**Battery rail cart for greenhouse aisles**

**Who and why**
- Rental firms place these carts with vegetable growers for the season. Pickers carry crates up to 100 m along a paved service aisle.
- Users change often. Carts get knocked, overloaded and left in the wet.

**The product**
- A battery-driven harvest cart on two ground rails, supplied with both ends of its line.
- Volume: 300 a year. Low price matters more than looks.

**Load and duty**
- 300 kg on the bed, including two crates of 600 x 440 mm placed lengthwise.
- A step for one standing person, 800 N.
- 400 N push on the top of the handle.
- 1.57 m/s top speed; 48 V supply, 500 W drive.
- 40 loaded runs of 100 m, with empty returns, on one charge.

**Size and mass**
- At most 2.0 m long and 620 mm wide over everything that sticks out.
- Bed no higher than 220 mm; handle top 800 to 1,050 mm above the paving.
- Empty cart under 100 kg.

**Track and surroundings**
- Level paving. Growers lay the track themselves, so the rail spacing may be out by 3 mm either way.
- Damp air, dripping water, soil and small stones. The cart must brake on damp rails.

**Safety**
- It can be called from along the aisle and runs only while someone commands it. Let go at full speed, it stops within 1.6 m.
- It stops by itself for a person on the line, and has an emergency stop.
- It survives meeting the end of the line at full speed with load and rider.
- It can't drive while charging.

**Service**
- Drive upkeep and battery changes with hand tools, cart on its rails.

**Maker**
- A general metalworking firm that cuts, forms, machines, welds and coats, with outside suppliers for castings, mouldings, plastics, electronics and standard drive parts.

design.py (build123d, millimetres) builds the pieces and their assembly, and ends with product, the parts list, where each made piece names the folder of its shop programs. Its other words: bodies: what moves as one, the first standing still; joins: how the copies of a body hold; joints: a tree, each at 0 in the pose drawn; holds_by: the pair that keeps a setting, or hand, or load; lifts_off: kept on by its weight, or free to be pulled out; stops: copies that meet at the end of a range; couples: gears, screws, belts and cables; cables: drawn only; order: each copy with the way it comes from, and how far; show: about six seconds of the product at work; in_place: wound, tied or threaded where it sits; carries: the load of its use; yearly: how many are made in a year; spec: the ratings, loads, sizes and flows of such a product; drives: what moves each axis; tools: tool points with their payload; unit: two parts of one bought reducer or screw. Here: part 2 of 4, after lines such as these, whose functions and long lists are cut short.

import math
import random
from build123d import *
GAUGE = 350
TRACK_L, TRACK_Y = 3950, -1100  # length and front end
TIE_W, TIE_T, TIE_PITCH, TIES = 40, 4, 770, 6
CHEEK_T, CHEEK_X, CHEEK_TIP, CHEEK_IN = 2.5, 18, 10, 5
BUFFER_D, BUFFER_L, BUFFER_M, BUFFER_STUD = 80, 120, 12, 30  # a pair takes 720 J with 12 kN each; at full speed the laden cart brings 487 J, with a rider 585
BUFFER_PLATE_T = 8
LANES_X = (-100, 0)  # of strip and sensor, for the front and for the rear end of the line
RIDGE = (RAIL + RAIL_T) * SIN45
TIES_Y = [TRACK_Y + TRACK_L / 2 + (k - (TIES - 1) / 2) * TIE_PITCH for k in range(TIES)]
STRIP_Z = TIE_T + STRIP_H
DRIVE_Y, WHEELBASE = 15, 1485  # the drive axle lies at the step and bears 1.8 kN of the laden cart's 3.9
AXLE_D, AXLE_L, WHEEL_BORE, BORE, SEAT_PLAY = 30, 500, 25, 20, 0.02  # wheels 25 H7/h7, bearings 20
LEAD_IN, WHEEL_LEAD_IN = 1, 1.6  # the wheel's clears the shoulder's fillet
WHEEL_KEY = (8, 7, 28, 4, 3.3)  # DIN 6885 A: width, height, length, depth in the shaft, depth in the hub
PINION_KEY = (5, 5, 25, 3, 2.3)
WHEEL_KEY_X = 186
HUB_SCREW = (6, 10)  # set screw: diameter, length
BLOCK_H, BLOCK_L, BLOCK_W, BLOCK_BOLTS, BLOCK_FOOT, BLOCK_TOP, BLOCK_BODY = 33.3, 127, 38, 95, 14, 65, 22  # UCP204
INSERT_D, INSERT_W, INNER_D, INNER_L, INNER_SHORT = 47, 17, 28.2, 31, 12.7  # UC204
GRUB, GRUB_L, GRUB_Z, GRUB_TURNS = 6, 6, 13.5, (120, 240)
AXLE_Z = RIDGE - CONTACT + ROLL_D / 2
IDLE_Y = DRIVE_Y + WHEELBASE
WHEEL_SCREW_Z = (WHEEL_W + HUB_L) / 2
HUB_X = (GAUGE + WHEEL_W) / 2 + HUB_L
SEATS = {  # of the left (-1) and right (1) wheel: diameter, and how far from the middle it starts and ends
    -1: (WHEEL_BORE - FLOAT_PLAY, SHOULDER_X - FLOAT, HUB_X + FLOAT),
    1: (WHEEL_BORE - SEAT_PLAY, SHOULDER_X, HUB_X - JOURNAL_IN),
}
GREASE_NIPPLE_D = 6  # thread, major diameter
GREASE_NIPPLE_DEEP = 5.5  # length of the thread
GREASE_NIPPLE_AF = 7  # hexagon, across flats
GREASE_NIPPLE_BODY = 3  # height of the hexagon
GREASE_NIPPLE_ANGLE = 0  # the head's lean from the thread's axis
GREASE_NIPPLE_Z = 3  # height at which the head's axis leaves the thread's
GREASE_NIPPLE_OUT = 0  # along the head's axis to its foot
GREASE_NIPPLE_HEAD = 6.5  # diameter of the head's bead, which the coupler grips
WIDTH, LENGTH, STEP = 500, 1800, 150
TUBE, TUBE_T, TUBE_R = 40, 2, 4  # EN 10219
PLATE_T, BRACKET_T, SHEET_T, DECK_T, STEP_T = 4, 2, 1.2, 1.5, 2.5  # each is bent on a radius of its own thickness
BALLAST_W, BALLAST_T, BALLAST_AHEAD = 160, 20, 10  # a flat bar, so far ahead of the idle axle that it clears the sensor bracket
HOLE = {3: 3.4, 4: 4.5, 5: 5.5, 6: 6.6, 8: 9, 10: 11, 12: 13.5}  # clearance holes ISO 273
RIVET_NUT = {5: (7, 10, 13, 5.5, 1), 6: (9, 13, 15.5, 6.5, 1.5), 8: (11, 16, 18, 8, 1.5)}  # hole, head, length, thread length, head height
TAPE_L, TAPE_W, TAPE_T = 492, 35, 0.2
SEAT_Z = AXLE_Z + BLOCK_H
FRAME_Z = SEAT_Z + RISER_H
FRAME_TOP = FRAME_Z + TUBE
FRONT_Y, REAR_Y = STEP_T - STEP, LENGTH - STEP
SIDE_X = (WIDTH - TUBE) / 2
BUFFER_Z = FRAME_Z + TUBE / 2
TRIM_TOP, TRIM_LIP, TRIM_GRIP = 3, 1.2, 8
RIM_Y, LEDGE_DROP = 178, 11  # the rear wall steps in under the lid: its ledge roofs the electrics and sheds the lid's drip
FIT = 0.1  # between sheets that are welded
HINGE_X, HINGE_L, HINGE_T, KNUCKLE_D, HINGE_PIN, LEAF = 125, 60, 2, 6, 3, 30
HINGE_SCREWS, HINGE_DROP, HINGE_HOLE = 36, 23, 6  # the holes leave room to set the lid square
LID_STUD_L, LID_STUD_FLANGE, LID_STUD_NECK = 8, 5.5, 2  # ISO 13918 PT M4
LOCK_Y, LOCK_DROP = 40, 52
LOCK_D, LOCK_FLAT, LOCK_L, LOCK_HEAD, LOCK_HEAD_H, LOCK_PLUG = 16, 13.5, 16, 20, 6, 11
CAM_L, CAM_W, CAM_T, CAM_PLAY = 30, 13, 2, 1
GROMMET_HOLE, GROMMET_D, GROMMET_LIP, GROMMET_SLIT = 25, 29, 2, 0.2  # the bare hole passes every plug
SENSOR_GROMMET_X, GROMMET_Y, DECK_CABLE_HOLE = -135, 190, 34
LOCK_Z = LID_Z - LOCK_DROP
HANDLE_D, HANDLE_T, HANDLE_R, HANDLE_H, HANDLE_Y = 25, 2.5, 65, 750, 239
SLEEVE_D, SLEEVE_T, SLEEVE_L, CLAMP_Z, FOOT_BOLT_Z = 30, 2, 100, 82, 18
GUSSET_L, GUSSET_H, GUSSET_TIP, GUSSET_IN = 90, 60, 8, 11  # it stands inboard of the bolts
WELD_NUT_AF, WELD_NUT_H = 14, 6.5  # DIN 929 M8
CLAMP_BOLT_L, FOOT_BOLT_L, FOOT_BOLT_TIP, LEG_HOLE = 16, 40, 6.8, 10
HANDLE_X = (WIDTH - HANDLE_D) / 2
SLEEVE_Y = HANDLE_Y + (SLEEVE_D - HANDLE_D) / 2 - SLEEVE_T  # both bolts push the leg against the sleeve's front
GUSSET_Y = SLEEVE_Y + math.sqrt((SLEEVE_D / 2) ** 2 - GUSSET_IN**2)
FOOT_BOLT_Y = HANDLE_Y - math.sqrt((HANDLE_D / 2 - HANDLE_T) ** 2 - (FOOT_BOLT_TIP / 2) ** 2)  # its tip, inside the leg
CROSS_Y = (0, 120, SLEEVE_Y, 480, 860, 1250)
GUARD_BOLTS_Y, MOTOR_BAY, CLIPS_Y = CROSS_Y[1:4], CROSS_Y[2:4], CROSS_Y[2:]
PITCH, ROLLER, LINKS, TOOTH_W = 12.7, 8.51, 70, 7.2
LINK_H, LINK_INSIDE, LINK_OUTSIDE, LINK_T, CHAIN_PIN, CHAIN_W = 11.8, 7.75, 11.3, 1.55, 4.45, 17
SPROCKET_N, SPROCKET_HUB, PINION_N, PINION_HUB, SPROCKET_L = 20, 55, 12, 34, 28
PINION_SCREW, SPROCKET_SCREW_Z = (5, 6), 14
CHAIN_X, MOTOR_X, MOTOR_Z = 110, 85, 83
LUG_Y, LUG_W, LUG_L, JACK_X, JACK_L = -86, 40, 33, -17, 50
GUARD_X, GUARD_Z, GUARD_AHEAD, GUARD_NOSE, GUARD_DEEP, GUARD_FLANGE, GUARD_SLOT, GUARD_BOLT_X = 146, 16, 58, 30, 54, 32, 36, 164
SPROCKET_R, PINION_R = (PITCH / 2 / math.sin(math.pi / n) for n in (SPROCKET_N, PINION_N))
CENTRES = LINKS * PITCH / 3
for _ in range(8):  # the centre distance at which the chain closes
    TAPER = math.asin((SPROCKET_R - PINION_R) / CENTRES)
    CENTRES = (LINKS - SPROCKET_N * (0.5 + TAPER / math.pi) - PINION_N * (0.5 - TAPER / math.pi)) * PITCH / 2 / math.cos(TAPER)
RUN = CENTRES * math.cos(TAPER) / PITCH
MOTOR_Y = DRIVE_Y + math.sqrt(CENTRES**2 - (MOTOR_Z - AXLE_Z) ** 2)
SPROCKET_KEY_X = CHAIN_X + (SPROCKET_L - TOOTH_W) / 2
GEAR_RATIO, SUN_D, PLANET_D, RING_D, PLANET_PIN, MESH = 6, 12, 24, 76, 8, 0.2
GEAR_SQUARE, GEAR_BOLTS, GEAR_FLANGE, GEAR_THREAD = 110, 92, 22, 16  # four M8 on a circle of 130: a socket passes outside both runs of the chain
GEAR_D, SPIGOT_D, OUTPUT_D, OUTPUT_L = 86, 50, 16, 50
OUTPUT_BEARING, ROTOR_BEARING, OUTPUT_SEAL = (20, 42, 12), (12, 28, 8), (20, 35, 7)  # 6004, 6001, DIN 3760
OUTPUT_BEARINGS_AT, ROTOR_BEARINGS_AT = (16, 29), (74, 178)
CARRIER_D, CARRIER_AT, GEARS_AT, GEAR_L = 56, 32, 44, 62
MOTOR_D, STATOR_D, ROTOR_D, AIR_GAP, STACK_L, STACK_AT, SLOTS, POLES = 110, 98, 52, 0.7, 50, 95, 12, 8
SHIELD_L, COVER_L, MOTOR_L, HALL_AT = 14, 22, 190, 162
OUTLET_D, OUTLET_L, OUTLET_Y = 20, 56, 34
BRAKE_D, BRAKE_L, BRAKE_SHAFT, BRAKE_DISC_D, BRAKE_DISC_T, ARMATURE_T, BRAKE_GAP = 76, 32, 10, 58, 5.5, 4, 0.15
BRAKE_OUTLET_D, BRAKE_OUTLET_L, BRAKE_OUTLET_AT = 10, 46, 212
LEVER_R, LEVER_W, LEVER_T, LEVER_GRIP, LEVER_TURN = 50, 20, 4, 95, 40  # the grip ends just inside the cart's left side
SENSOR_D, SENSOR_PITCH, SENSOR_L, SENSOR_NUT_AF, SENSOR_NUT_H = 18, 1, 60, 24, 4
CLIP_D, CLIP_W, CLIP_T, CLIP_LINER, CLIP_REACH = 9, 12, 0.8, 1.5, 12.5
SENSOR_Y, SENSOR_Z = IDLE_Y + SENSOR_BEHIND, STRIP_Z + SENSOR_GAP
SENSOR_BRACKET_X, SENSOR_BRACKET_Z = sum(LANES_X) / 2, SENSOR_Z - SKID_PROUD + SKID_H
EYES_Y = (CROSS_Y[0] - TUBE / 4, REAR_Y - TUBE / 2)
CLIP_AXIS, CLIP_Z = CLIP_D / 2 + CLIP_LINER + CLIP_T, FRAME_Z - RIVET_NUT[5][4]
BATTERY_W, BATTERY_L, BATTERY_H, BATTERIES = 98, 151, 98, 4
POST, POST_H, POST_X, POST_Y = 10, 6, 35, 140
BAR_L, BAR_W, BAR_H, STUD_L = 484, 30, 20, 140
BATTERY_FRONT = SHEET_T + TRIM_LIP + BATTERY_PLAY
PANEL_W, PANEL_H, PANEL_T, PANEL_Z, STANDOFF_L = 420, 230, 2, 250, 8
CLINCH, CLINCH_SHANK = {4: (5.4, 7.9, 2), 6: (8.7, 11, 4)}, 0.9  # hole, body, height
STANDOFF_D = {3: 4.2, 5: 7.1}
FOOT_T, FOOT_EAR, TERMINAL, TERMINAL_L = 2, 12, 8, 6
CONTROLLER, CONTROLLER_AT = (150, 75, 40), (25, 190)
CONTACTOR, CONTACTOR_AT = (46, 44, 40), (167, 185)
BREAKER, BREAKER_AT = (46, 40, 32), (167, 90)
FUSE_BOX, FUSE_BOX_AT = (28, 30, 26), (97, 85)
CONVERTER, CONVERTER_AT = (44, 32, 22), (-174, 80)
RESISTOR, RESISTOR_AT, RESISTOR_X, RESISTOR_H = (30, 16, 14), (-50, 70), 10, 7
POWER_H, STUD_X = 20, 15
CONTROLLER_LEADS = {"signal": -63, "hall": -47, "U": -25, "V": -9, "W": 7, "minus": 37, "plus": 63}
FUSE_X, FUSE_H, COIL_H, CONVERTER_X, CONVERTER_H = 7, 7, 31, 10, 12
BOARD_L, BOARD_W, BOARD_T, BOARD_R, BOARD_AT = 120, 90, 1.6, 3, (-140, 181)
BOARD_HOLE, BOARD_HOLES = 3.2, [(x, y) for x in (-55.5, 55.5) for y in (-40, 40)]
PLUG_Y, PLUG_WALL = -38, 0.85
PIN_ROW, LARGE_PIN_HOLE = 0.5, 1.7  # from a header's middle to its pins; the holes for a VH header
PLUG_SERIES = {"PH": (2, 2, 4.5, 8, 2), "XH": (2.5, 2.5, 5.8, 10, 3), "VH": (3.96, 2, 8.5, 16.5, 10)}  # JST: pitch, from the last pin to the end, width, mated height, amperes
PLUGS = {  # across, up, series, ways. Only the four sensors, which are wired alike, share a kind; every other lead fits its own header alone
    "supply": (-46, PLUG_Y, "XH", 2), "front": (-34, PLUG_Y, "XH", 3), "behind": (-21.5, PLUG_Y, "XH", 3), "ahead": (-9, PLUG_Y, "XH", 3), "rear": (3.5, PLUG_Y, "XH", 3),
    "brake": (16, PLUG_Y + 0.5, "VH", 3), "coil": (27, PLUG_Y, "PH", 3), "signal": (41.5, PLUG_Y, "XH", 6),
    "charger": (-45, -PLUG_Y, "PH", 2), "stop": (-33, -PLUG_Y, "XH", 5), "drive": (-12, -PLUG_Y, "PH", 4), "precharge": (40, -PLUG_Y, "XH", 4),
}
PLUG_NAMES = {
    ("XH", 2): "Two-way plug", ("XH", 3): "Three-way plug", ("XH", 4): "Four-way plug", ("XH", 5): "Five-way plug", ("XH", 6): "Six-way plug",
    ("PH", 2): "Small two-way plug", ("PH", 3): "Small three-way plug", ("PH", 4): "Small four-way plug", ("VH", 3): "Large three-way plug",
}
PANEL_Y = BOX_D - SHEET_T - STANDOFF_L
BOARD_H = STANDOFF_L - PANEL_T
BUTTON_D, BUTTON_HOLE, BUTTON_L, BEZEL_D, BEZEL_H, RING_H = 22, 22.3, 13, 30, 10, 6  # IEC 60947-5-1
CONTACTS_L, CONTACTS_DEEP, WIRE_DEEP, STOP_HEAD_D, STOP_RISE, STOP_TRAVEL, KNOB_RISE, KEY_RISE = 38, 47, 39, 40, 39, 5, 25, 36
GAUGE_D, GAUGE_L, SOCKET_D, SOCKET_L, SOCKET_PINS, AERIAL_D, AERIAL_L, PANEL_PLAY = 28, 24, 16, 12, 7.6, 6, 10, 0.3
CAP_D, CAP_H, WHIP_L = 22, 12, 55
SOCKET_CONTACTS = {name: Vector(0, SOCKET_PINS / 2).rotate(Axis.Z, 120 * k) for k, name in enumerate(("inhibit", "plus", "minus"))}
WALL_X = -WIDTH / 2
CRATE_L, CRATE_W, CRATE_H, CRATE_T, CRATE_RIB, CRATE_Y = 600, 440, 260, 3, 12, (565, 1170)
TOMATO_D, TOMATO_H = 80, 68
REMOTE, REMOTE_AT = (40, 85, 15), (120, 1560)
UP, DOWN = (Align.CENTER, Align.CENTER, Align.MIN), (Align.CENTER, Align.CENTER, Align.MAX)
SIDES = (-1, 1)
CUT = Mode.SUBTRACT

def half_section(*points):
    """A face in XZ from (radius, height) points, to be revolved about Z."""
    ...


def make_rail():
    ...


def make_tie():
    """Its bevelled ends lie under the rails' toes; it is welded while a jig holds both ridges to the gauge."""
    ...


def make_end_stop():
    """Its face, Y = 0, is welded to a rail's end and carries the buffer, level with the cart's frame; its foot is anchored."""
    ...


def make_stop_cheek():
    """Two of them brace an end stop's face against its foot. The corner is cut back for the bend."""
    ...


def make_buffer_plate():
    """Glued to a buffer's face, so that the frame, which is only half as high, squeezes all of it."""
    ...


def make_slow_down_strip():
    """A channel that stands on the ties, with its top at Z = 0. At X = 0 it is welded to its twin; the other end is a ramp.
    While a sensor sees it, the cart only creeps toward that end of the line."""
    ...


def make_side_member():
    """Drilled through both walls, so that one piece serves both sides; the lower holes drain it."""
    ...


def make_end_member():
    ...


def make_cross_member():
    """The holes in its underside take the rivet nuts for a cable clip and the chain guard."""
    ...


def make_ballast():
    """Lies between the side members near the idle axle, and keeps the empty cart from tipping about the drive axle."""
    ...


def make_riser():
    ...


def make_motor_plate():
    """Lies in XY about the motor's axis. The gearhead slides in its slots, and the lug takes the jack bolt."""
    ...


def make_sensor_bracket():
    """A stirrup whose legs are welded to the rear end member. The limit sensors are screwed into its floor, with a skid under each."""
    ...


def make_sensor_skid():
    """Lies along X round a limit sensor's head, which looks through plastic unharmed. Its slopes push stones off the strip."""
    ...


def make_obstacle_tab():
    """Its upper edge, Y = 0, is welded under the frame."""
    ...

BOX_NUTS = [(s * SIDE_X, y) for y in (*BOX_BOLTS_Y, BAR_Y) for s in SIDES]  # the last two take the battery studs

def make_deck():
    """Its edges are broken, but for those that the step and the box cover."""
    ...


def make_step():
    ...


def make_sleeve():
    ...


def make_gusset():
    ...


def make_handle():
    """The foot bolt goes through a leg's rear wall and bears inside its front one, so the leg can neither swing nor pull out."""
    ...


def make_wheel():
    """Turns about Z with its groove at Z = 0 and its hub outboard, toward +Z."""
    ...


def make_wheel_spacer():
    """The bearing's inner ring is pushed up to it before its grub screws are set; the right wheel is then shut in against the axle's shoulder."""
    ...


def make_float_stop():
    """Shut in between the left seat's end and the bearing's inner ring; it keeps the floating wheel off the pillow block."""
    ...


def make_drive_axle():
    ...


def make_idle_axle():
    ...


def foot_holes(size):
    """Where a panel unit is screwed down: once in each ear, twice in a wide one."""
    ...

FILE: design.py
def pin_at(plug, number):
    x, y, series, ways = PLUGS[plug]
    return x + (number - (ways + 1) / 2) * PLUG_SERIES[series][0], y + PIN_ROW


def make_control_board():
    """Varnished against the house's damp."""
    with BuildPart() as board:
        with BuildSketch():
            RectangleRounded(BOARD_L, BOARD_W, BOARD_R)
            with Locations(*BOARD_HOLES):
                Circle(BOARD_HOLE / 2, mode=CUT)
            with Locations(*[pin_at("brake", number) for number in (1, 2, 3)]):
                Circle(LARGE_PIN_HOLE / 2, mode=CUT)
        extrude(amount=BOARD_T)
    return board.part


# ---------------------------------------------------------------- bought: fasteners

FLANGE_HEAD = {4: (7, 4.7, 10, 0.8), 6: (10, 6.6, 14.2, 1.1), 8: (13, 8.1, 18, 1.2), 10: (15, 9.2, 22.3, 1.5), 12: (18, 12, 26, 1.8)}  # of bolts and nuts: flats, height, flange, its edge
PAN_HEAD = {3: (5.6, 2.4), 4: (8, 3.1), 5: (9.5, 3.7)}  # ISO 7045
COARSE = {3: 0.5, 4: 0.7, 5: 0.8, 6: 1, 8: 1.25, 10: 1.5, 12: 1.75}
HEX_AF, HEX_HEAD_H, HEX_NUT_H, THIN_NUT_H = 13, 5.3, 6.8, 4  # M8: ISO 4017, ISO 4032, ISO 4035


def shank(d, length):
    return half_section((0, -length), (0.42 * d, -length), (d / 2, 0.08 * d - length), (d / 2, 0), (0, 0))


def hexagon(flats):
    with BuildSketch() as outline:
        RegularPolygon(flats / 2, 6, major_radius=False)
    return outline.sketch


def flange_head(d):
    flats, height, flange, edge = FLANGE_HEAD[d]
    with BuildPart() as head:
        extrude(hexagon(flats), height)
        revolve(half_section((0, 0), (flange / 2, 0), (flange / 2, edge), (flats / 2, 2 * edge), (0, 2 * edge)), Axis.Z)
    return head.part


def make_flange_bolt(d, length):
    with BuildPart() as bolt:
        add(flange_head(d))
        revolve(shank(d, length), Axis.Z)
    return bolt.part


def make_flange_nut(d):
    with BuildPart() as nut:
        add(flange_head(d))
        Hole(d / 2)
    return nut.part


def make_hex_bolt(length):
    with BuildPart() as bolt:
        extrude(hexagon(HEX_AF), HEX_HEAD_H)
        revolve(shank(8, length), Axis.Z)
    return bolt.part


def make_nut(d, flats, height):
    with BuildPart() as nut:
        extrude(hexagon(flats), height)
        Hole(d / 2)
    return nut.part


def make_pan_screw(d, length):
    head, height = PAN_HEAD[d]
    with BuildPart() as screw:
        Cylinder(head / 2, height, align=UP)
        fillet(screw.edges().group_by(Axis.Z)[-1], height / 2)
        with Locations((0, 0, height)), PolarLocations(0, 2, angular_range=180):
            Box(head / 2, d / 5, height, mode=CUT)  # cross recess
        revolve(shank(d, length), Axis.Z)
    return screw.part


def make_set_screw(d, length):
    with BuildPart() as screw:
        revolve(shank(d, length), Axis.Z)
        extrude(hexagon(d / 2), -0.4 * length, mode=CUT)
    return screw.part


def make_rivet_nut(d):
    """As sold; the bulge that setting raises behind the wall is left out"""
    hole, head, length, thread, top = RIVET_NUT[d]
    end = top - length
    with BuildPart() as nut:
        revolve(half_section((d / 2, end), (hole / 2, end), (hole / 2, 0), (head / 2, 0), (head / 2, top), (d / 2 + FIT, top), (d / 2 + FIT, end + thread), (d / 2, end + thread)), Axis.Z)
    return nut.part


def make_battery_stud():
    with BuildPart() as stud:
        revolve(shank(8, STUD_L), Axis.Z)
    return stud.part


def make_lid_stud():
    with BuildPart() as stud:
        Cylinder(LID_STUD_FLANGE / 2, 1, align=UP)
        chamfer(stud.edges().group_by(Axis.Z)[-1], 0.25)
        Cylinder(1.77, LID_STUD_NECK, align=UP)
        with Locations((0, 0, LID_STUD_NECK)):
            Cylinder(4 / 2, LID_STUD_L - LID_STUD_NECK, align=UP)
        chamfer(stud.edges().group_by(Axis.Z)[-1], 0.4)
    return stud.part


def make_buffer():
    with BuildPart() as buffer:
        Cylinder(BUFFER_D / 2, BUFFER_L, align=UP)
        fillet(buffer.edges().group_by(Axis.Z)[-1], 5)
        revolve(shank(BUFFER_M, BUFFER_STUD), Axis.Z)
    return buffer.part


def make_grease_nipple_nipple():
    lean = math.radians(GREASE_NIPPLE_ANGLE)
    along = (math.sin(lean), 0, math.cos(lean))
    with BuildPart() as nipple:
        Cylinder(GREASE_NIPPLE_D / 2, GREASE_NIPPLE_DEEP, align=(Align.CENTER, Align.CENTER, Align.MAX))
        chamfer(nipple.edges().group_by(Axis.Z)[0], 0.6)
        with BuildSketch():
            RegularPolygon(GREASE_NIPPLE_AF / 2, 6, major_radius=False, rotation=30)  # a flat faces +x
        extrude(amount=GREASE_NIPPLE_BODY)
        with BuildSketch(Plane(origin=(0, 0, GREASE_NIPPLE_Z), x_dir=(along[2], 0, -along[0]), z_dir=(0, -1, 0))):  # half the head
            f = GREASE_NIPPLE_OUT
            Polygon((0, 0), (3, 0), (3, f), (2.45, f + 1.4), (2.45, f + 2.8), (GREASE_NIPPLE_HEAD / 2, f + 3.8), (GREASE_NIPPLE_HEAD / 2, f + 4.9), (1.6, f + 7.5), (0, f + 7.5), align=None)
        revolve(axis=Axis((0, 0, GREASE_NIPPLE_Z), along))
        with Locations(Plane(origin=(0, 0, GREASE_NIPPLE_Z), x_dir=(along[2], 0, -along[0]), z_dir=along).offset(GREASE_NIPPLE_OUT + 7.5)):
            Cylinder(1, 1, mode=Mode.SUBTRACT)
            with Locations((0, 0, -0.9)):
                Sphere(0.9)  # the ball that closes it
        with Locations((0, 0, -GREASE_NIPPLE_DEEP)):
            Cylinder(1.25, GREASE_NIPPLE_DEEP + GREASE_NIPPLE_Z, align=(Align.CENTER, Align.CENTER, Align.MIN), mode=Mode.SUBTRACT)
    return nipple.part


def make_clinch_nut(d):
    hole, body, height = CLINCH[d]
    with BuildPart() as nut:
        Cylinder(body / 2, height, align=UP)
        Cylinder(hole / 2, CLINCH_SHANK, align=DOWN)
        Hole(d / 2)
    return nut.part


def make_ring(bore, outside, height):
    with BuildPart() as ring:
        Cylinder(outside / 2, height, align=UP)
        Hole(bore / 2)
    return ring.part


def make_key(key):
    width, height, length = key[:3]
    with BuildPart() as bar:
        with BuildSketch():
            SlotOverall(length, width)
        extrude(amount=height)
        chamfer(bar.edges().filter_by(Plane.XY), 0.3)
    return bar.part


def make_p_clip():
    """Band and rubber lining as one; the three rear sensors' cables run along Y."""
    with BuildPart() as band:
        with BuildSketch(Plane.XZ):
            Rectangle(CLIP_REACH + CLIP_W / 2, 2 * CLIP_T, align=Align.MIN)
            with Locations((0, CLIP_AXIS)):
                Circle(CLIP_AXIS)
                Circle(CLIP_D / 2, mode=CUT)
        extrude(amount=CLIP_W / 2, both=True)
        fillet(band.edges().filter_by(Axis.Z).group_by(Axis.X)[-1], 0.4 * CLIP_W)
        with Locations((CLIP_REACH, 0)):
            Hole(5.3 / 2)
    return band.part


def make_grommet(leads):
    """Slit from its rim to each cable's hole: it is laid round the finished leads and pushed into the floor, whose top is Z = 0."""
    hole, rim, under = GROMMET_HOLE / 2, GROMMET_D / 2, -SHEET_T - GROMMET_LIP
    with BuildPart() as grommet:
        revolve(half_section((0, under), (hole, under), (hole + 1, -SHEET_T), (hole, -SHEET_T), (hole, 0), (rim, 0), (rim, GROMMET_LIP), (hole - 2, 3 * GROMMET_LIP), (0, 3 * GROMMET_LIP)), Axis.Z)
        for x, y, d in leads.values():
            with Locations(Location((x, y), math.degrees(math.atan2(y, x)))):
                Hole(d / 2)
                Box(rim, GROMMET_SLIT, rim, align=(Align.MIN, Align.CENTER, Align.CENTER), mode=CUT)
    return grommet.part


# ---------------------------------------------------------------- bought: bearings and chain drive


def make_pillow_block():
    """The foot stands on Z = 0, the shaft lies along Y."""
    hub = BLOCK_TOP - BLOCK_H
    with BuildPart() as housing:
        with BuildSketch():
            RectangleRounded(BLOCK_L, BLOCK_W, 0.3 * BLOCK_W)
        extrude(amount=BLOCK_FOOT)
        fillet(housing.edges().group_by(Axis.Z)[-1], 2)
        with BuildSketch(Plane.XZ):
            with Locations((0, BLOCK_H)):
                Circle(hub)
            Polygon((-1.12 * hub, BLOCK_FOOT / 2), (1.12 * hub, BLOCK_FOOT / 2), (hub, BLOCK_H), (-hub, BLOCK_H), align=None)
        extrude(amount=BLOCK_BODY / 2, both=True)
        with Locations(Location((0, 0, BLOCK_H), (0, 40, 0))):  # grease nipple
            Cylinder(3.5, hub + 3, align=UP)
            Cylinder(2.2, hub + 7, align=UP)
        with Locations((0, 0, BLOCK_H)):
            Sphere(INSERT_D / 2 + 0.2, mode=CUT)
        Box(1.7 * hub, BLOCK_W - 14, 0.6 * BLOCK_FOOT, mode=CUT)
        with BuildSketch():
            with GridLocations(BLOCK_BOLTS, 0, 2, 1):
                SlotOverall(18, 13)
        extrude(amount=BLOCK_FOOT, mode=CUT)
    return housing.part


def make_insert_outer():
    """With its seals; balls and cage are part of this solid"""
    with BuildPart() as ring:
        Sphere(INSERT_D / 2)
        Cylinder(INSERT_D, INSERT_W, mode=Mode.INTERSECT)
        Hole(INNER_D / 2 + 0.05)
        with Locations((0, 0, -INSERT_W / 2), (0, 0, INSERT_W / 2)):
            Cylinder(0.42 * INSERT_D, 2.4, mode=CUT)  # the seals lie a little deep
    return ring.part


GRUBS = [Rot(0, 0, turn) * Location((0, 0, GRUB_Z), (0, 90, 0)) for turn in GRUB_TURNS]


def make_insert_inner():
    """Two grub screws in its long end, toward +Z, grip the axle."""
    with BuildPart() as ring:
        with Locations((0, 0, -INNER_SHORT)):
            Cylinder(INNER_D / 2, INNER_L, align=UP)
        chamfer(ring.edges().filter_by(GeomType.CIRCLE), 0.6)
        Hole(BORE / 2)
        with Locations(*GRUBS):
            Cylinder(GRUB / 2, INNER_D / 2, align=UP, mode=CUT)
    return ring.part


def make_sprocket(teeth, bore, hub, key, screw):
    """The teeth are centred on Z = 0; a tooth gap, the keyway and the set screw point along +X."""
    pitch_r = PITCH / 2 / math.sin(math.pi / teeth)
    tip, seat = pitch_r + 0.2 * PITCH, 0.51 * ROLLER
    lip = Vector(pitch_r, 0) + Vector(seat, 0).rotate(Axis.Z, 120)
    mouth = lip + Vector(ROLLER, 0).rotate(Axis.Z, 30)
    with BuildSketch() as gap:
        with BuildLine():
            ThreePointArc(lip, (pitch_r - seat, 0), (lip.X, -lip.Y))
            Polyline((lip.X, -lip.Y), (mouth.X, -mouth.Y), mouth, lip)
        make_face()
    side, end = TOOTH_W / 2, SPROCKET_L - TOOTH_W / 2
    with BuildPart() as sprocket:
        revolve(half_section((bore / 2, -side), (tip - PITCH / 2, -side), (tip, 0.13 * PITCH - side), (tip, side - 0.13 * PITCH), (tip - PITCH / 2, side), (hub / 2, side), (hub / 2, end), (bore / 2, end)), Axis.Z)
        with BuildSketch():
            with PolarLocations(0, teeth):
                add(gap.sketch)
        extrude(amount=side, both=True, mode=CUT)
        Box(bore / 2 + key[4], key[0], 2 * SPROCKET_L, align=(Align.MIN, Align.CENTER, Align.CENTER), mode=CUT)
        with Locations(Location((0, 0, SPROCKET_SCREW_Z), (0, 90, 0))):
            Cylinder(screw[0] / 2, hub, align=UP, mode=CUT)
    return sprocket.part


def chain_pins():
    """Clockwise from the top of the axle's sprocket; the motor's lies on +X."""
    taper, wrap = math.degrees(TAPER), PINION_N * (0.5 - TAPER / math.pi)
    for s in range(LINKS):
        if s < RUN:
            yield Vector(s * PITCH, SPROCKET_R).rotate(Axis.Z, -taper)
        elif s < RUN + wrap:
            yield Vector(CENTRES, 0) + Vector(0, PINION_R).rotate(Axis.Z, -taper - (s - RUN) * 360 / PINION_N)
        elif s < 2 * RUN + wrap:
            yield Vector((2 * RUN + wrap - s) * PITCH, -SPROCKET_R).rotate(Axis.Z, taper)
        else:
            yield Vector(0, -SPROCKET_R).rotate(Axis.Z, taper - (s - 2 * RUN - wrap) * 360 / SPROCKET_N)


def make_chain():
    """Drawn taut, as one solid. It is set to 5 mm of slack, and opens at a joining link"""
    pins = list(chain_pins())
    links = [Location((p + q) / 2, math.degrees(math.atan2(q.Y - p.Y, q.X - p.X))) for p, q in zip(pins, pins[1:] + pins[:1])]
    with BuildPart() as chain:
        with Locations(*pins):
            Cylinder(ROLLER / 2, LINK_INSIDE)
            Cylinder(CHAIN_PIN / 2, CHAIN_W)
        for places, inside, outside in ((links[::2], LINK_INSIDE / 2, LINK_OUTSIDE / 2), (links[1::2], LINK_OUTSIDE / 2 + FIT, LINK_OUTSIDE / 2 + FIT + LINK_T)):
            with BuildSketch(Plane.XY.offset(inside), Plane.XY.offset(-outside)):
                with Locations(*places):
                    SlotCenterToCenter(PITCH, LINK_H)
            extrude(amount=outside - inside)
    return chain.part


# ---------------------------------------------------------------- bought: gearmotor, along Z with its mounting face at Z = 0

GEAR_TAPS = [(x * GEAR_BOLTS / 2, y * GEAR_BOLTS / 2) for x in SIDES for y in SIDES]
PLANETS = [Vector((SUN_D + PLANET_D) / 2, 0).rotate(Axis.Z, 120 * k) for k in range(3)]
PINION_KEY_Z = SPROCKET_KEY_X - MOTOR_X
DISC_AT = MOTOR_L + ARMATURE_T + BRAKE_GAP
ARMATURE_AT = DISC_AT + BRAKE_DISC_T + BRAKE_GAP
LEVER_AT = MOTOR_L + BRAKE_L + FIT


def make_gearhead_housing():
    with BuildPart() as housing:
        with BuildSketch():
            RectangleRounded(GEAR_SQUARE, GEAR_SQUARE, 6)
        extrude(amount=-GEAR_FLANGE)
        Cylinder(GEAR_D / 2, GEAR_L, align=DOWN)
        Cylinder(SPIGOT_D / 2, PLATE_T, align=UP)
        chamfer(housing.edges().group_by(Axis.Z)[-1], LEAD_IN / 2)
        Hole(OUTPUT_SEAL[1] / 2)
        for d, start in ((OUTPUT_BEARING[1], OUTPUT_BEARINGS_AT[0] - OUTPUT_BEARING[2]), (CARRIER_D + 6, CARRIER_AT - 1), (RING_D, GEARS_AT)):
            with Locations((0, 0, -start)):
                Cylinder(d / 2, GEAR_L, align=DOWN, mode=CUT)
        with Locations(*GEAR_TAPS):
            Hole(8 / 2, GEAR_THREAD + 3)
    return housing.part


def make_gearhead_carrier():
    """Planet carrier with its pins and the output shaft."""
    width, _, length, depth, _ = PINION_KEY
    journal, shaft = OUTPUT_BEARING[0] / 2, (OUTPUT_D - SEAT_PLAY) / 2
    collar, back = CHAIN_X - TOOTH_W / 2 - MOTOR_X, -OUTPUT_BEARINGS_AT[1]
    with BuildPart() as carrier:
        revolve(half_section((0, 2 - GEARS_AT), (CARRIER_D / 2, 2 - GEARS_AT), (CARRIER_D / 2, -CARRIER_AT), (journal + 3, -CARRIER_AT), (journal + 3, back), (journal, back), (journal, collar), (shaft, collar), (shaft, OUTPUT_L - LEAD_IN / 2), (shaft - LEAD_IN / 2, OUTPUT_L), (0, OUTPUT_L)), Axis.Z)
        with Locations(*[p + Vector(0, 0, 2 - GEARS_AT) for p in PLANETS]):
            Cylinder(PLANET_PIN / 2, GEAR_L - GEARS_AT, align=DOWN)
        with BuildSketch(Plane.YZ.offset(OUTPUT_D / 2 - depth)):
            with Locations((0, PINION_KEY_Z)):
                SlotOverall(length, width, rotation=90)
        extrude(amount=OUTPUT_D, mode=CUT)
    return carrier.part


def make_gearhead_seal():
    """Open toward the gears. Its lip is drawn into the shaft that it presses on."""
    shaft, seat, width = OUTPUT_SEAL[0] / 2, OUTPUT_SEAL[1] / 2, OUTPUT_SEAL[2]
    lip = [(shaft + 2.5, -2), (shaft + 1.6, -5), (shaft + 1.6, -6.5), (shaft + 1, -6.5), (shaft - 0.3, -5), (shaft + 1.2, -2), (shaft + 1.2, 0)]
    with BuildPart() as seal:
        revolve(half_section((seat, 0), (seat, -width), (seat - 2, -width), (seat - 2, -2), *lip), Axis.Z)
    return seal.part


def make_motor_shield():
    end, (_, seat, width) = -GEAR_L - SHIELD_L, ROTOR_BEARING
    shoulder = width - ROTOR_BEARINGS_AT[0]
    with BuildPart() as shield:
        revolve(half_section((seat / 2, end), (MOTOR_D / 2, end), (MOTOR_D / 2, end + 6), (GEAR_D / 2, -GEAR_L), (seat / 2 - 3, -GEAR_L), (seat / 2 - 3, shoulder), (seat / 2, shoulder)), Axis.Z)
    return shield.part


def make_motor_housing():
    with BuildPart() as housing:
        with BuildSketch(Plane.XY.offset(-GEAR_L - SHIELD_L)):
            Circle(STATOR_D / 2 + 3)
            with PolarLocations(MOTOR_D / 2 - 2, 24):
                Rectangle(4, 3)  # cooling ribs
            Circle(STATOR_D / 2, mode=CUT)
        extrude(amount=GEAR_L + SHIELD_L + COVER_L - MOTOR_L)
    return housing.part


def make_motor_cover():
    """Carries the rear bearing, the cable outlet and the brake."""
    start, seat, shoulder = COVER_L - MOTOR_L, ROTOR_BEARING[1] / 2, -ROTOR_BEARINGS_AT[1]
    with BuildPart() as cover:
        with Locations(Location((0, OUTLET_Y, COVER_L / 2 - MOTOR_L), (0, -90, 0))):
            Cylinder(OUTLET_D / 2, OUTLET_L, align=UP)
        Cylinder(STATOR_D / 2 + 1, 2 * MOTOR_L, mode=CUT)
        revolve(half_section((0, -MOTOR_L), (MOTOR_D / 2 - 4, -MOTOR_L), (MOTOR_D / 2, 4 - MOTOR_L), (MOTOR_D / 2, start), (STATOR_D / 2, start), (STATOR_D / 2, 4 - MOTOR_L), (seat + 5, 4 - MOTOR_L), (seat + 5, 1 - HALL_AT - 3), (seat, 1 - HALL_AT - 3), (seat, shoulder), (seat - 3, shoulder), (seat - 3, 4 - MOTOR_L), (0, 4 - MOTOR_L)), Axis.Z)
        Hole(BRAKE_SHAFT / 2 + 1)
    return cover.part


TOOTH, TOOTH_ROOT = 8, STATOR_D / 2 - 6  # of the stator


def make_motor_stator():
    bore = ROTOR_D / 2 + AIR_GAP
    with BuildPart() as stator:
        with BuildSketch(Plane.XY.offset(-STACK_AT)):
            Circle(STATOR_D / 2)
            Circle(TOOTH_ROOT, mode=CUT)
            with PolarLocations((bore + TOOTH_ROOT) / 2, SLOTS):
                Rectangle(TOOTH_ROOT - bore + 2, TOOTH)
            Circle(bore, mode=CUT)
        extrude(amount=-STACK_L)
    return stator.part


def make_motor_coil():
    """Wound round one tooth, which lies along Z."""
    with BuildPart() as coil:
        with BuildSketch():
            RectangleRounded(STACK_L + 14, TOOTH + 7, 6)
            Rectangle(STACK_L, TOOTH, mode=CUT)
        extrude(amount=11)
    return coil.part


def make_motor_rotor():
    """Shaft, core and magnets; the sun gear is cut on one end of the shaft, and the other carries the brake's disc."""
    shaft, front, rear = ROTOR_BEARING[0] / 2, -ROTOR_BEARINGS_AT[0], ROTOR_BEARING[2] - ROTOR_BEARINGS_AT[1]
    with BuildPart() as rotor:
        revolve(half_section((0, -ROTOR_BEARINGS_AT[1]), (shaft, -ROTOR_BEARINGS_AT[1]), (shaft, rear), (shaft + 2, rear), (shaft + 2, front), (shaft, front), (shaft, -GEAR_L), (SUN_D / 2 - MESH, -GEAR_L), (SUN_D / 2 - MESH, -GEARS_AT), (0, -GEARS_AT)), Axis.Z)
        with Locations((0, 0, -STACK_AT)):
            Cylinder(BRAKE_SHAFT / 2, ARMATURE_AT - STACK_AT, align=DOWN)
        with BuildSketch(Plane.XY.offset(-STACK_AT)):
            Circle(ROTOR_D / 2)
            with PolarLocations(ROTOR_D / 2, POLES):
                Rectangle(6, 2, mode=CUT)  # between the magnets
        extrude(amount=-STACK_L)
    return rotor.part


def make_hall_board():
    with BuildPart() as board:
        with Locations((0, 0, -HALL_AT)):
            Cylinder(ROTOR_D / 2 + 3, 2, align=DOWN)
            with PolarLocations(ROTOR_D / 2 - 2, 3, angular_range=90):
                Box(2, 4, HALL_AT - STACK_AT - STACK_L - 2, align=UP)  # the sensors look at the magnets' ends
        Hole(ROTOR_BEARING[0])
    return board.part


def make_brake_body():
    """Steel flange, case and coil. Springs close it with 1.5 N m, and 12 V opens it; they and the armature are part of this solid"""
    with BuildPart() as body:
        with Locations((0, 0, -MOTOR_L)):
            Cylinder(BRAKE_D / 2, BRAKE_L, align=DOWN)
        chamfer(body.edges().group_by(Axis.Z)[0], LEAD_IN)
        with Locations(Location((0, 0, -BRAKE_OUTLET_AT), (0, -90, 0))):
            Cylinder(BRAKE_OUTLET_D / 2, BRAKE_OUTLET_L, align=UP)
        with Locations((0, 0, BRAKE_GAP - DISC_AT)):
            Cylinder(BRAKE_DISC_D / 2 + 2, BRAKE_DISC_T + 2 * BRAKE_GAP, align=DOWN, mode=CUT)
        Hole(BRAKE_SHAFT / 2 + 1)
    return body.part


def make_brake_lever():
    """Turned up, its cam holds the brake open and rests in a notch, and its switch cuts the drive: the cart is then pushed by hand."""
    with BuildPart() as lever:
        with BuildSketch(Plane.XY.offset(-LEVER_AT)):
            with Locations((LEVER_R / 2, 0)):
                SlotCenterToCenter(LEVER_R, LEVER_W)
        extrude(amount=-LEVER_T)
        with Locations((LEVER_R, 0, -LEVER_AT)):
            Cylinder(LEVER_W / 4, LEVER_T + LEVER_GRIP, align=DOWN)
        fillet(lever.edges().group_by(Axis.Z)[0], LEVER_T)
        with Locations((0, 0, -LEVER_AT)):
            Cylinder(BRAKE_SHAFT / 2 + 1 - FIT / 2, BRAKE_L / 3, align=UP)
    return lever.part


def make_bearing_ring(bearing, inner):
    """Balls and cage are part of the outer ring"""
    bore, outside, width = bearing
    split_at = bore + (outside - bore) / 3
    return make_ring(bore, split_at, width) if inner else make_ring(split_at + FIT, outside, width)


# ---------------------------------------------------------------- bought: lid fittings


def hinge_leaf(knuckles, corner, size):
    """The pin lies along X. The leaf's section starts at corner; it has the knuckles that are listed, of five."""
    part = HINGE_L / 5
    with BuildPart() as leaf:
        with BuildSketch(Plane.YZ):
            with Locations(corner):
                Rectangle(*size, align=Align.MIN)
            Circle(KNUCKLE_D / 2)
        extrude(amount=HINGE_L / 2, both=True)
        with Locations(*[((k - 2) * part, 0) for k in range(5) if k not in knuckles]):
            Cylinder(KNUCKLE_D / 2 + 0.3, part + 2 * FIT, rotation=(0, 90, 0), mode=CUT)
    return leaf.part


def make_hinge_fixed_leaf():
    with BuildPart() as leaf:
        add(hinge_leaf((0, 2, 4), (-KNUCKLE_D / 2, -LEAF), (HINGE_T, LEAF)))
        Cylinder(HINGE_PIN / 2, HINGE_L, rotation=(0, 90, 0))
        with Locations(*[Location((s * HINGE_SCREWS / 2, 0, -HINGE_DROP), (90, 0, 0)) for s in SIDES]):
            Hole(HINGE_HOLE / 2)
    return leaf.part


def make_hinge_lid_leaf():
    with BuildPart() as leaf:
        add(hinge_leaf((1, 3), (-LEAF, -HINGE_T / 2), (LEAF, HINGE_T)))
        Cylinder(HINGE_PIN / 2 + 0.05, HINGE_L, rotation=(0, 90, 0), mode=CUT)
        with Locations(*[(s * HINGE_SCREWS / 2, -HINGE_DROP) for s in SIDES]):
            Hole(HINGE_HOLE / 2)
    return leaf.part


def rim_band(lip):
    """Plan of the box's rim, grown by lip to each side."""
    with BuildSketch() as band:
        for out, mode in ((lip, Mode.ADD), (-SHEET_T - lip, CUT)):
            with Locations((0, RIM_Y / 2)):
                RectangleRounded(WIDTH + 2 * out, RIM_Y + 2 * out, 2 * SHEET_T + out, mode=mode)
    return band.sketch


def make_edge_trim():
    """Runs all round the box's rim, whose top is Z = 0, and shuts the gap under the lid."""
    with BuildPart() as trim:
        extrude(Plane.XY.offset(TRIM_TOP) * rim_band(TRIM_LIP - FIT), -TRIM_TOP - TRIM_GRIP)
        extrude(rim_band(0), -TRIM_GRIP, mode=CUT)
        with Locations(*[(s * (WIDTH / 2 - SHEET_T), RIM_Y - SHEET_T) for s in SIDES]):
            Box(2 * SHEET_T, 2 * SHEET_T, TRIM_GRIP, align=DOWN, mode=CUT)  # the welded rear corners are square
    return trim.part


def make_lock_barrel():
    with BuildPart() as barrel:
        Cylinder(LOCK_D / 2, LOCK_L, align=DOWN)
        Box(LOCK_FLAT, LOCK_D, 2 * LOCK_L, mode=Mode.INTERSECT)
        Cylinder(LOCK_HEAD / 2, LOCK_HEAD_H, align=UP)
        chamfer(barrel.edges().group_by(Axis.Z)[-1], 1.5)
        Hole(LOCK_PLUG / 2 + 0.05)
    return barrel.part


def make_lock_plug():
    with BuildPart() as plug:
        with Locations((0, 0, LOCK_HEAD_H)):
            Cylinder(LOCK_PLUG / 2, LOCK_HEAD_H + LOCK_L + 2 * FIT, align=DOWN)
            Box(2.3, 7, 2 * LOCK_L, mode=CUT)  # keyway
    return plug.part

def make_lock_cam():
    with BuildPart() as cam:
        with BuildSketch(Plane.XY.offset(-LOCK_L - 2 * FIT)):
            with Locations((0, -CAM_W / 2)):
                RectangleRounded(CAM_W, CAM_L + CAM_W / 2, 4, align=(Align.CENTER, Align.MIN))
        extrude(amount=-CAM_T)
        extrude(Plane.XY.offset(-LOCK_L - 2 * FIT) * hexagon(7), -CAM_T - 3.5)
    return cam.part


def make_hazard_tape():
    with BuildPart() as tape:
        Box(TAPE_L, TAPE_W, TAPE_T, align=UP)
    return tape.part


# ---------------------------------------------------------------- bought: electrics


def make_battery():
    with BuildPart() as battery:
        with BuildSketch():
            RectangleRounded(BATTERY_W, BATTERY_L, 4, align=(Align.CENTER, Align.MIN))
        extrude(amount=BATTERY_H)
        with Locations((0, POST_Y - BATTERY_FRONT, BATTERY_H)), GridLocations(2 * POST_X, 0, 2, 1):
            Box(POST, POST, POST_H, align=UP)  # blade terminal in its insulated receptacle; minus on the left
    return battery.part


def panel_unit(size, lower=(), upper=()):
    """A case on a foot with two ears. lower, upper: its terminals, as (across, height)."""
    length, width, height = size
    with BuildPart() as unit:
        Box(length, width, height, align=UP)
        fillet(unit.edges().filter_by(Axis.X).group_by(Axis.Z)[-1], 3)
        with BuildSketch():
            RectangleRounded(length + 2 * FOOT_EAR, width - 6, 4)
            with Locations(*foot_holes(size)):
                Circle(HOLE[4] / 2, mode=CUT)
        extrude(amount=FOOT_T)
        with Locations(*[(x, s * width / 2, h) for s, row in zip(SIDES, (lower, upper)) for x, h in row]):
            Box(TERMINAL, 2 * TERMINAL_L, TERMINAL)
    return unit.part


def make_controller():
    with BuildPart() as controller:
        add(panel_unit(CONTROLLER, [(x, POWER_H) for x in CONTROLLER_LEADS.values()]))
        with Locations((0, 0, CONTROLLER[2])), GridLocations(0, 6, 1, 11):
            Box(CONTROLLER[0] - 6, 3, 6, mode=CUT)  # cooling grooves
    return controller.part


def make_contactor():
    return panel_unit(CONTACTOR, [(-STUD_X, POWER_H), (STUD_X, POWER_H), (0, COIL_H)])


def make_breaker():
    with BuildPart() as breaker:
        add(panel_unit(BREAKER, [(STUD_X, POWER_H)], [(STUD_X, POWER_H), (-STUD_X, FUSE_H)]))
        with Locations((0, 4, BREAKER[2])):
            Box(10, 6, 10, align=UP)  # lever
    return breaker.part


def make_fuse_box():
    with BuildPart() as box:
        add(panel_unit(FUSE_BOX, [(s * FUSE_X, FUSE_H) for s in SIDES], [(0, FUSE_H)]))
        with Locations((0, 0, FUSE_BOX[2])), GridLocations(2 * FUSE_X, 0, 2, 1):
            Box(5, 19, 8, align=UP)  # blade fuses
    return box.part


def make_converter():
    return panel_unit(CONVERTER, [(s * CONVERTER_X, CONVERTER_H) for s in SIDES], [(0, CONVERTER_H)])


def make_precharge_resistor():
    return panel_unit(RESISTOR, upper=[(s * RESISTOR_X, RESISTOR_H) for s in SIDES])


def make_plug(series, ways):
    """A board header with its keyed plug in it."""
    pitch, ends, width, height, _ = PLUG_SERIES[series]
    length = (ways - 1) * pitch + 2 * ends
    with BuildPart() as plug:
        Box(length, width, 0.7 * height, align=UP)
        Box(length - 2 * PLUG_WALL, 0.7 * width, height, align=UP)
    return plug.part


def make_sensor():
    with BuildPart() as sensor:
        Cylinder(SENSOR_D / 2, SENSOR_L, align=UP)
        chamfer(sensor.edges().filter_by(GeomType.CIRCLE), LEAD_IN)
    return sensor.part


def make_bezel():
    """Collar and threaded barrel of a 22 mm operator; the wall's outside is Z = 0."""
    with BuildPart() as bezel:
        Cylinder(BEZEL_D / 2, BEZEL_H, align=UP)
        chamfer(bezel.edges().group_by(Axis.Z)[-1], 1.2)
        Cylinder(BUTTON_D / 2, BUTTON_L, align=DOWN)
        with Locations((0, 0, BEZEL_H)):
            Hole(9 + FIT, STOP_TRAVEL + 2)
    return bezel.part


def make_contacts():
    """Holder and contact block as one"""
    with BuildPart() as contacts:
        with Locations((0, 0, -BUTTON_L)):
            Box(BEZEL_D, BEZEL_D, 6, align=DOWN)
        with Locations((0, 0, -BUTTON_L - 6)):
            Box(20, CONTACTS_L, CONTACTS_DEEP - BUTTON_L - 6, align=DOWN)
        with Locations((0, 0, -CONTACTS_DEEP)), GridLocations(10, CONTACTS_L - 10, 2, 2):
            Cylinder(3, 4, mode=CUT)  # terminal screws
    return contacts.part


def make_stop_head():
    with BuildPart() as head:
        with Locations((0, 0, STOP_RISE)):
            Cylinder(STOP_HEAD_D / 2, 19, align=DOWN)
            fillet(head.edges().group_by(Axis.Z)[-1], 9)
            Cylinder(9, STOP_RISE - BEZEL_H + 2, align=DOWN)
    return head.part


def make_switch_key():
    """The key in its plug."""
    with BuildPart() as key:
        with Locations((0, 0, BEZEL_H + 1)):
            Cylinder(9, STOP_TRAVEL + 3, align=DOWN)
            Box(2, 8, 12, align=UP)
        with BuildSketch(Plane.YZ):
            with Locations((0, KEY_RISE - 10)):
                RectangleRounded(24, 20, 7)
            with Locations((0, KEY_RISE - 5)):
                Circle(2.5, mode=CUT)
        extrude(amount=1, both=True)
    return key.part


def make_drive_knob():
    with BuildPart() as knob:
        with BuildSketch(Plane.XY.offset(BEZEL_H + 1)):
            RectangleRounded(8, 27, 3.5)
        extrude(amount=KNOB_RISE - BEZEL_H - 1)
        fillet(knob.edges().group_by(Axis.Z)[-1], 1)
        with Locations((0, 0, BEZEL_H + 1)):
            Cylinder(9, STOP_TRAVEL + 3, align=DOWN)
    return knob.part


def make_gauge():
    with BuildPart() as gauge:
        Cylinder(GAUGE_D / 2 + 4, 4, align=UP)
        chamfer(gauge.edges().group_by(Axis.Z)[-1], 1.5)
        Cylinder(GAUGE_D / 2, GAUGE_L, align=DOWN)
        with Locations((0, 0, 4)), GridLocations(4.5, 0, 5, 1):
            Box(3, 10, 1, mode=CUT)  # five lamps
    return gauge.part


def make_charge_socket():
    """The charger's plug bridges the third contact to minus."""
    with BuildPart() as socket:
        Cylinder(SOCKET_D / 2 + 1.5, 2.5, align=UP)
        Cylinder(SOCKET_D / 2, 2 * SOCKET_L - 4)
        with Locations((0, 0, SOCKET_L)), Locations(*SOCKET_CONTACTS.values()):
            Hole(1.1, SOCKET_L)
        with Locations((0, 0, -SOCKET_L)), Locations(*SOCKET_CONTACTS.values()):
            Cylinder(1, 4, align=UP)  # solder cups
    return socket.part


def make_socket_cap():
    with BuildPart() as cap:
        Cylinder(CAP_D / 2, CAP_H, align=UP)
        fillet(cap.edges().group_by(Axis.Z)[-1], 2)
        Cylinder(SOCKET_D / 2, CAP_H - 2, align=UP, mode=CUT)
        Cylinder(SOCKET_D / 2 + 1.5, 2.5, align=UP, mode=CUT)
    return cap.part


def make_aerial():
    """A rubber-sheathed helix. It stands square to the wall, which is its ground plane, and so looks both ways along the line."""
    with BuildPart() as aerial:
        Cone(4.5, 3.5, WHIP_L, align=UP)
        fillet(aerial.edges().group_by(Axis.Z)[-1], 3)
        Cylinder(6, AERIAL_L, align=UP)
        Cylinder(AERIAL_D / 2, AERIAL_L, align=DOWN)
    return aerial.part


def make_remote():
    width, length, height = REMOTE
    with BuildPart() as remote:
        with BuildSketch():
            RectangleRounded(width, length, 8)
        extrude(amount=height)
        fillet(remote.edges().group_by(Axis.Z)[-1], 3)
        with Locations((0, 0, height)):
            Box(width - 14, length - 24, 1, mode=CUT)
        with Locations((0, 8, height)), GridLocations(0, 14, 1, 3):
            Cylinder(5, 2)  # forward, stop, back
        with Locations(Location((8 - width / 2, length / 2, height / 2), (90, 0, 0))):
            Cylinder(2.5, 20)  # aerial, pushed in
    return remote.part


# ---------------------------------------------------------------- cargo


def make_crate():
    inner_w, inner_l = CRATE_W - 2 * (CRATE_RIB + CRATE_T), CRATE_L - 2 * (CRATE_RIB + CRATE_T)
    with BuildPart() as crate:
        Box(inner_w + 2 * CRATE_T, inner_l + 2 * CRATE_T, CRATE_H, align=UP)
        with BuildSketch(*[Plane.XY.offset(z) for z in (0, CRATE_H - 60, CRATE_H - 10)]):
            RectangleRounded(CRATE_W, CRATE_L, 20)
        extrude(amount=10)
        with GridLocations(0, inner_l / 5, 1, 6):
            Box(CRATE_W - 8, CRATE_T, CRATE_H, align=UP)
        with GridLocations(inner_w * 0.6, 0, 2, 1):
            Box(CRATE_T, CRATE_L - 8, CRATE_H, align=UP)
        with Locations((0, 0, CRATE_T)):
            Box(inner_w, inner_l, CRATE_H, align=UP, mode=CUT)
        with BuildSketch(Plane.XZ):
            with Locations((0, CRATE_H - 30)):
                SlotOverall(110, 26)  # hand holes
        extrude(amount=CRATE_L, both=True, mode=CUT)
    return crate.part


def make_tomatoes():
    """One crate's fill. The layers under the heap are one block"""
    across, along = CRATE_W - 2 * (CRATE_RIB + CRATE_T) - 4, CRATE_L - 2 * (CRATE_RIB + CRATE_T) - 4
    scatter, top = random.Random(1), CRATE_H - CRATE_T - 12
    with BuildPart() as tomato:
        with BuildSketch(Plane.XZ):
            with BuildLine():
                r, h = TOMATO_D / 2, TOMATO_H / 2
                skin = Spline((0, -h), (0.7 * r, -0.73 * h), (r, 0.1 * h), (0.7 * r, 0.83 * h), (0.3 * r, h), (0, 0.85 * h), tangents=((1, 0), (-1, -0.5)))
                Line(skin @ 1, skin @ 0)
            make_face()
        revolve(axis=Axis.Z)
    with BuildPart() as fill:
        Box(across, along, top, align=UP)
        for columns, rows, z in ((5, 7, top + 18), (4, 6, top + 52)):
            with Locations(*[Location((p.position.X + scatter.uniform(-5, 5), p.position.Y + scatter.uniform(-5, 5), z + scatter.uniform(-8, 10)), [scatter.uniform(-50, 50) for _ in range(3)]) for p in GridLocations(across / 5 - 4, along / 7 - 2, columns, rows).local_locations]):
                add(tomato.part)
    return fill.part


# ---------------------------------------------------------------- places

FLIP = Rot(180, 0, 0)
RADIAL = Rot(0, 90, 0)  # turns +Z to +X
CHAIN = Plane((CHAIN_X, DRIVE_Y, AXLE_Z), x_dir=(0, MOTOR_Y - DRIVE_Y, MOTOR_Z - AXLE_Z), z_dir=(1, 0, 0)).location
SPROCKET = CHAIN * Rot(0, 0, 90 - math.degrees(TAPER))
PINION = CHAIN * Pos(CENTRES, 0, 0) * Rot(0, 0, 90 - math.degrees(TAPER) - (math.ceil(RUN) - RUN) * 360 / PINION_N)
OUTPUT = PINION * Pos(0, 0, MOTOR_X - CHAIN_X)
MOTOR = Pos(MOTOR_X, MOTOR_Y, MOTOR_Z) * Plane.YZ.location
AXLES = [SPROCKET * Pos(0, 0, -CHAIN_X), Pos(0, IDLE_Y, AXLE_Z) * Plane.YZ.location * Rot(0, 0, 90)]
AXLE_ENDS = [place * end for place in AXLES for end in (FLIP, Location())]  # +Z points outboard
FLOATING_ENDS, FIXED_ENDS = AXLE_ENDS[::2], AXLE_ENDS[1::2]
HUB_HOLE = Pos(0, 0, GAUGE / 2 + WHEEL_SCREW_Z) * Rot(0, -90, 0)  # +Z points out of it
CORNERS = [(s, y) for y in (DRIVE_Y, IDLE_Y) for s in SIDES]
BLOCK_HOLES = [(s * SIDE_X, y + k * BLOCK_BOLTS / 2) for s, y in CORNERS for k in SIDES]
JACK = MOTOR * Pos(0, 0, JACK_X) * Rot(0, -90, 0)  # +Z points away from the gearhead
CLAMPS = [Pos(s * HANDLE_X, 0, FRAME_TOP + z) * Rot(-90, 0, 0) for z in (CLAMP_Z, FOOT_BOLT_Z) for s in SIDES]
END_STOPS = [Location((s * GAUGE / 2, y, 0), turn) for y, turn in ((TRACK_Y, 0), (TRACK_Y + TRACK_L, 180)) for s in SIDES]
CHEEKS = [Plane((s * (CHEEK_X + CHEEK_T / 2) + CHEEK_T / 2, -PLATE_T, PLATE_T), x_dir=(0, -1, 0), z_dir=(-1, 0, 0)).location for s in SIDES]
TRAVEL = [TRACK_Y + BUFFER_L + BUFFER_PLATE_T + STEP + TAPE_T, TRACK_Y + TRACK_L - BUFFER_L - BUFFER_PLATE_T - REAR_Y]
STRIP_Y = SENSOR_Y + sum(TRAVEL) / 2  # the strips' joint; each length lies on two ties
EYES = [Location((0, y, FRAME_Z), turn) * Plane.XZ.location for y, turn in zip(EYES_Y, (0, 180))]  # +Z is the way that each looks
CLIPS = [Pos(SENSOR_GROMMET_X, y, CLIP_Z) * FLIP for y in CLIPS_Y]
PANEL = Pos(0, PANEL_Y, PANEL_Z) * Plane.XZ.location
BOARD = PANEL * Pos(*BOARD_AT, BOARD_H)
LOCK = Pos(WIDTH / 2, LOCK_Y, LOCK_Z) * Plane.YZ.location
REARWARD = Rot(-90, 0, 0)  # turns +Z to +Y


def on_wall(at, behind=0):
    return Plane((WALL_X + behind, *at), x_dir=(0, -1, 0), z_dir=(-1, 0, 0)).location


def on_board(plug):
    return BOARD * Pos(*PLUGS[plug][:2], BOARD_T)


def keyed(place, z, d, key):
    """Where a key lies in a shaft of diameter d."""
    return place * Pos(d / 2 - key[3], 0, z) * RADIAL


def on_key(place, z, d, key, screw):
    """Where the set screw stands whose tip bears on that key."""
    return keyed(place, z, d, key) * Pos(0, 0, key[1] + screw[1])


if __name__ == "__main__":
    rail, tie, end_stop, cheek, buffer_plate = make_rail(), make_tie(), make_end_stop(), make_stop_cheek(), make_buffer_plate()
    side_member, end_member, cross_member = make_side_member(), make_end_member(), make_cross_member()
    riser, eye_tab, sleeve, gusset, wheel = make_riser(), make_obstacle_tab(), make_sleeve(), make_gusset(), make_wheel()
    pillow_block, insert_outer, insert_inner, bearing_screw = make_pillow_block(), make_insert_outer(), make_insert_inner(), make_set_screw(GRUB, GRUB_L)
    wheel_key, hub_screw, spacer, buffer, strip = make_key(WHEEL_KEY), make_set_screw(*HUB_SCREW), make_wheel_spacer(), make_buffer(), make_slow_down_strip()
    float_stop, nipple, skid, skid_bolt, buffer_nut = make_float_stop(), make_grease_nipple_nipple(), make_sensor_skid(), make_flange_bolt(6, 16), make_flange_nut(BUFFER_M)
    cover_nut, cover_bolt, foot_bolt = make_clinch_nut(6), make_flange_bolt(6, 10), make_hex_bolt(FOOT_BOLT_L)
    block_bolt, nut_m10, bolt_m8, motor_bolt, guard_bolt = make_flange_bolt(10, 30), make_flange_nut(10), make_flange_bolt(8, 20), make_flange_bolt(8, 16), make_flange_bolt(6, 20)
    weld_nut, clamp_bolt, clamp_nut = make_nut(8, WELD_NUT_AF, WELD_NUT_H), make_hex_bolt(CLAMP_BOLT_L), make_nut(8, HEX_AF, THIN_NUT_H)
    clip_nut, guard_nut, box_nut = (make_rivet_nut(d) for d in RIVET_NUT)
    output_outer, output_inner, rotor_outer, rotor_inner = (make_bearing_ring(size, inner) for size in (OUTPUT_BEARING, ROTOR_BEARING) for inner in (False, True))
    planet, coil = make_ring(PLANET_PIN, PLANET_D - MESH, GEAR_L - GEARS_AT - 2), make_motor_coil()
    sensor, sensor_nut, clip, clip_screw = make_sensor(), make_nut(SENSOR_D, SENSOR_NUT_AF, SENSOR_NUT_H), make_p_clip(), make_pan_screw(5, 16)
    fixed_leaf, lid_leaf, hinge_screw, lid_stud, lid_nut = make_hinge_fixed_leaf(), make_hinge_lid_leaf(), make_pan_screw(4, 6), make_lid_stud(), make_flange_nut(4)
    battery, battery_stud, stud_nut = make_battery(), make_battery_stud(), make_flange_nut(8)
    clinch_nut, screw_m3, screw_m4, screw_m5 = make_clinch_nut(4), make_pan_screw(3, 6), make_pan_screw(4, 8), make_pan_screw(5, 8)
    board_post, panel_post = make_ring(3, STANDOFF_D[3], STANDOFF_L), make_ring(5, STANDOFF_D[5], STANDOFF_L)
    plugs = {kind: make_plug(*kind) for kind in PLUG_NAMES}
    bezel, contacts, ring_nut = make_bezel(), make_contacts(), make_ring(BUTTON_D, BEZEL_D - 1, RING_H)
    crate, tomatoes = make_crate(), make_tomatoes()
    middle = (FRONT_Y + REAR_Y) / 2

    assembly = Compound(children=[
        *[Pos(0, y, TIE_T / 2) * tie for y in TIES_Y],  # Tie
        *[Plane((s * GAUGE / 2, TRACK_Y, RIDGE), x_dir=(0, 1, 0), z_dir=(-1, 0, -1)).location * rail for s in SIDES],  # Rail
        *[Location((x, STRIP_Y, STRIP_Z), s * 90) * strip for s in SIDES for x in LANES_X],  # Slow-down strip
        *[place * end_stop for place in END_STOPS],  # End stop
        *[place * side * cheek for place in END_STOPS for side in CHEEKS],  # Stop cheek
        *[place * Pos(0, BUFFER_L, BUFFER_Z) * REARWARD * buffer_plate for place in END_STOPS],  # Buffer plate
        *[place * Pos(0, 0, BUFFER_Z) * REARWARD * buffer for place in END_STOPS],  # Buffer
        *[place * Pos(0, -PLATE_T, BUFFER_Z) * REARWARD * FLIP * buffer_nut for place in END_STOPS],  # Buffer nut
        *[Plane((s * SIDE_X, middle, FRAME_Z + TUBE / 2), x_dir=(0, 1, 0), z_dir=(0, 0, s)).location * side_member for s in SIDES],  # Side member
        Pos(0, FRONT_Y + TUBE / 2, FRAME_Z + TUBE / 2) * end_member,  # End member-1
        Pos(0, REAR_Y - TUBE / 2, FRAME_Z + TUBE / 2) * Rot(0, 0, 180) * end_member,  # End member-2
        *[Pos(0, y, FRAME_Z + TUBE / 2) * cross_member for y in CROSS_Y],  # Cross member
        Pos(0, IDLE_Y - BALLAST_AHEAD, FRAME_Z + TUBE / 2) * make_ballast(),  # Ballast-1
        *[Pos(s * SIDE_X, y, SEAT_Z) * riser for s, y in CORNERS],  # Riser
        MOTOR * make_motor_plate(),  # Motor plate-1
        JACK * Pos(0, 0, -LUG_Y - PLATE_T - WELD_NUT_H) * weld_nut,  # Weld nut-1
        *[place * Pos(0, 0, SLEEVE_Y + SLEEVE_D / 2) * weld_nut for place in CLAMPS],  # Weld nut
        Pos(SENSOR_BRACKET_X, SENSOR_Y, SENSOR_BRACKET_Z) * make_sensor_bracket(),  # Sensor bracket-1
        *[place * eye_tab for place in EYES],  # Obstacle tab
        Pos(0, 0, FRAME_TOP) * make_deck(),  # Deck-1
        Pos(0, 0, FRAME_TOP) * make_step(),  # Step-1
        Pos(0, -STEP, FRAME_Z + 2 + TAPE_W / 2) * Plane.XZ.location * make_hazard_tape(),  # Hazard tape-1
        *[Pos(s * HANDLE_X, SLEEVE_Y, FRAME_TOP) * sleeve for s in SIDES],  # Sleeve
        *[Pos(s * (HANDLE_X - GUSSET_IN - PLATE_T / 2) - PLATE_T / 2, GUSSET_Y, FRAME_TOP) * Plane.YZ.location * gusset for s in SIDES],  # Gusset
        *[Pos(x, y, FRAME_TOP) * box_nut for x, y in BOX_NUTS],  # Box nut
        *[Pos(GUARD_BOLT_X, y, FRAME_Z) * FLIP * guard_nut for y in GUARD_BOLTS_Y],  # Guard nut
        *[Pos(SENSOR_GROMMET_X + CLIP_REACH, y, FRAME_Z) * FLIP * clip_nut for y in CLIPS_Y],  # Clip nut
        Pos(0, HANDLE_Y, FRAME_TOP) * make_handle(),  # Handle-1
        *[place * Pos(0, 0, HANDLE_Y + HANDLE_D / 2 + CLAMP_BOLT_L) * clamp_bolt for place in CLAMPS[:2]],  # Clamp bolt
        *[place * Pos(0, 0, FOOT_BOLT_Y + FOOT_BOLT_L) * foot_bolt for place in CLAMPS[2:]],  # Foot bolt
        *[place * Pos(0, 0, SLEEVE_Y + SLEEVE_D / 2 + WELD_NUT_H) * clamp_nut for place in CLAMPS],  # Clamp nut
        AXLES[0] * make_drive_axle(),  # Drive axle-1
        AXLES[1] * make_idle_axle(),  # Idle axle-1
        *[end * Pos(0, 0, GAUGE / 2) * wheel for end in AXLE_ENDS],  # Wheel
        *[keyed(end, WHEEL_KEY_X, WHEEL_BORE, WHEEL_KEY) * wheel_key for end in AXLE_ENDS],  # Wheel key
        *[end * HUB_HOLE * Pos(0, 0, SEATS[1][0] / 2 + HUB_SCREW[1]) * hub_screw for end in FIXED_ENDS],  # Wheel screw
        *[end * Pos(0, 0, HUB_X) * spacer for end in FIXED_ENDS],  # Wheel spacer
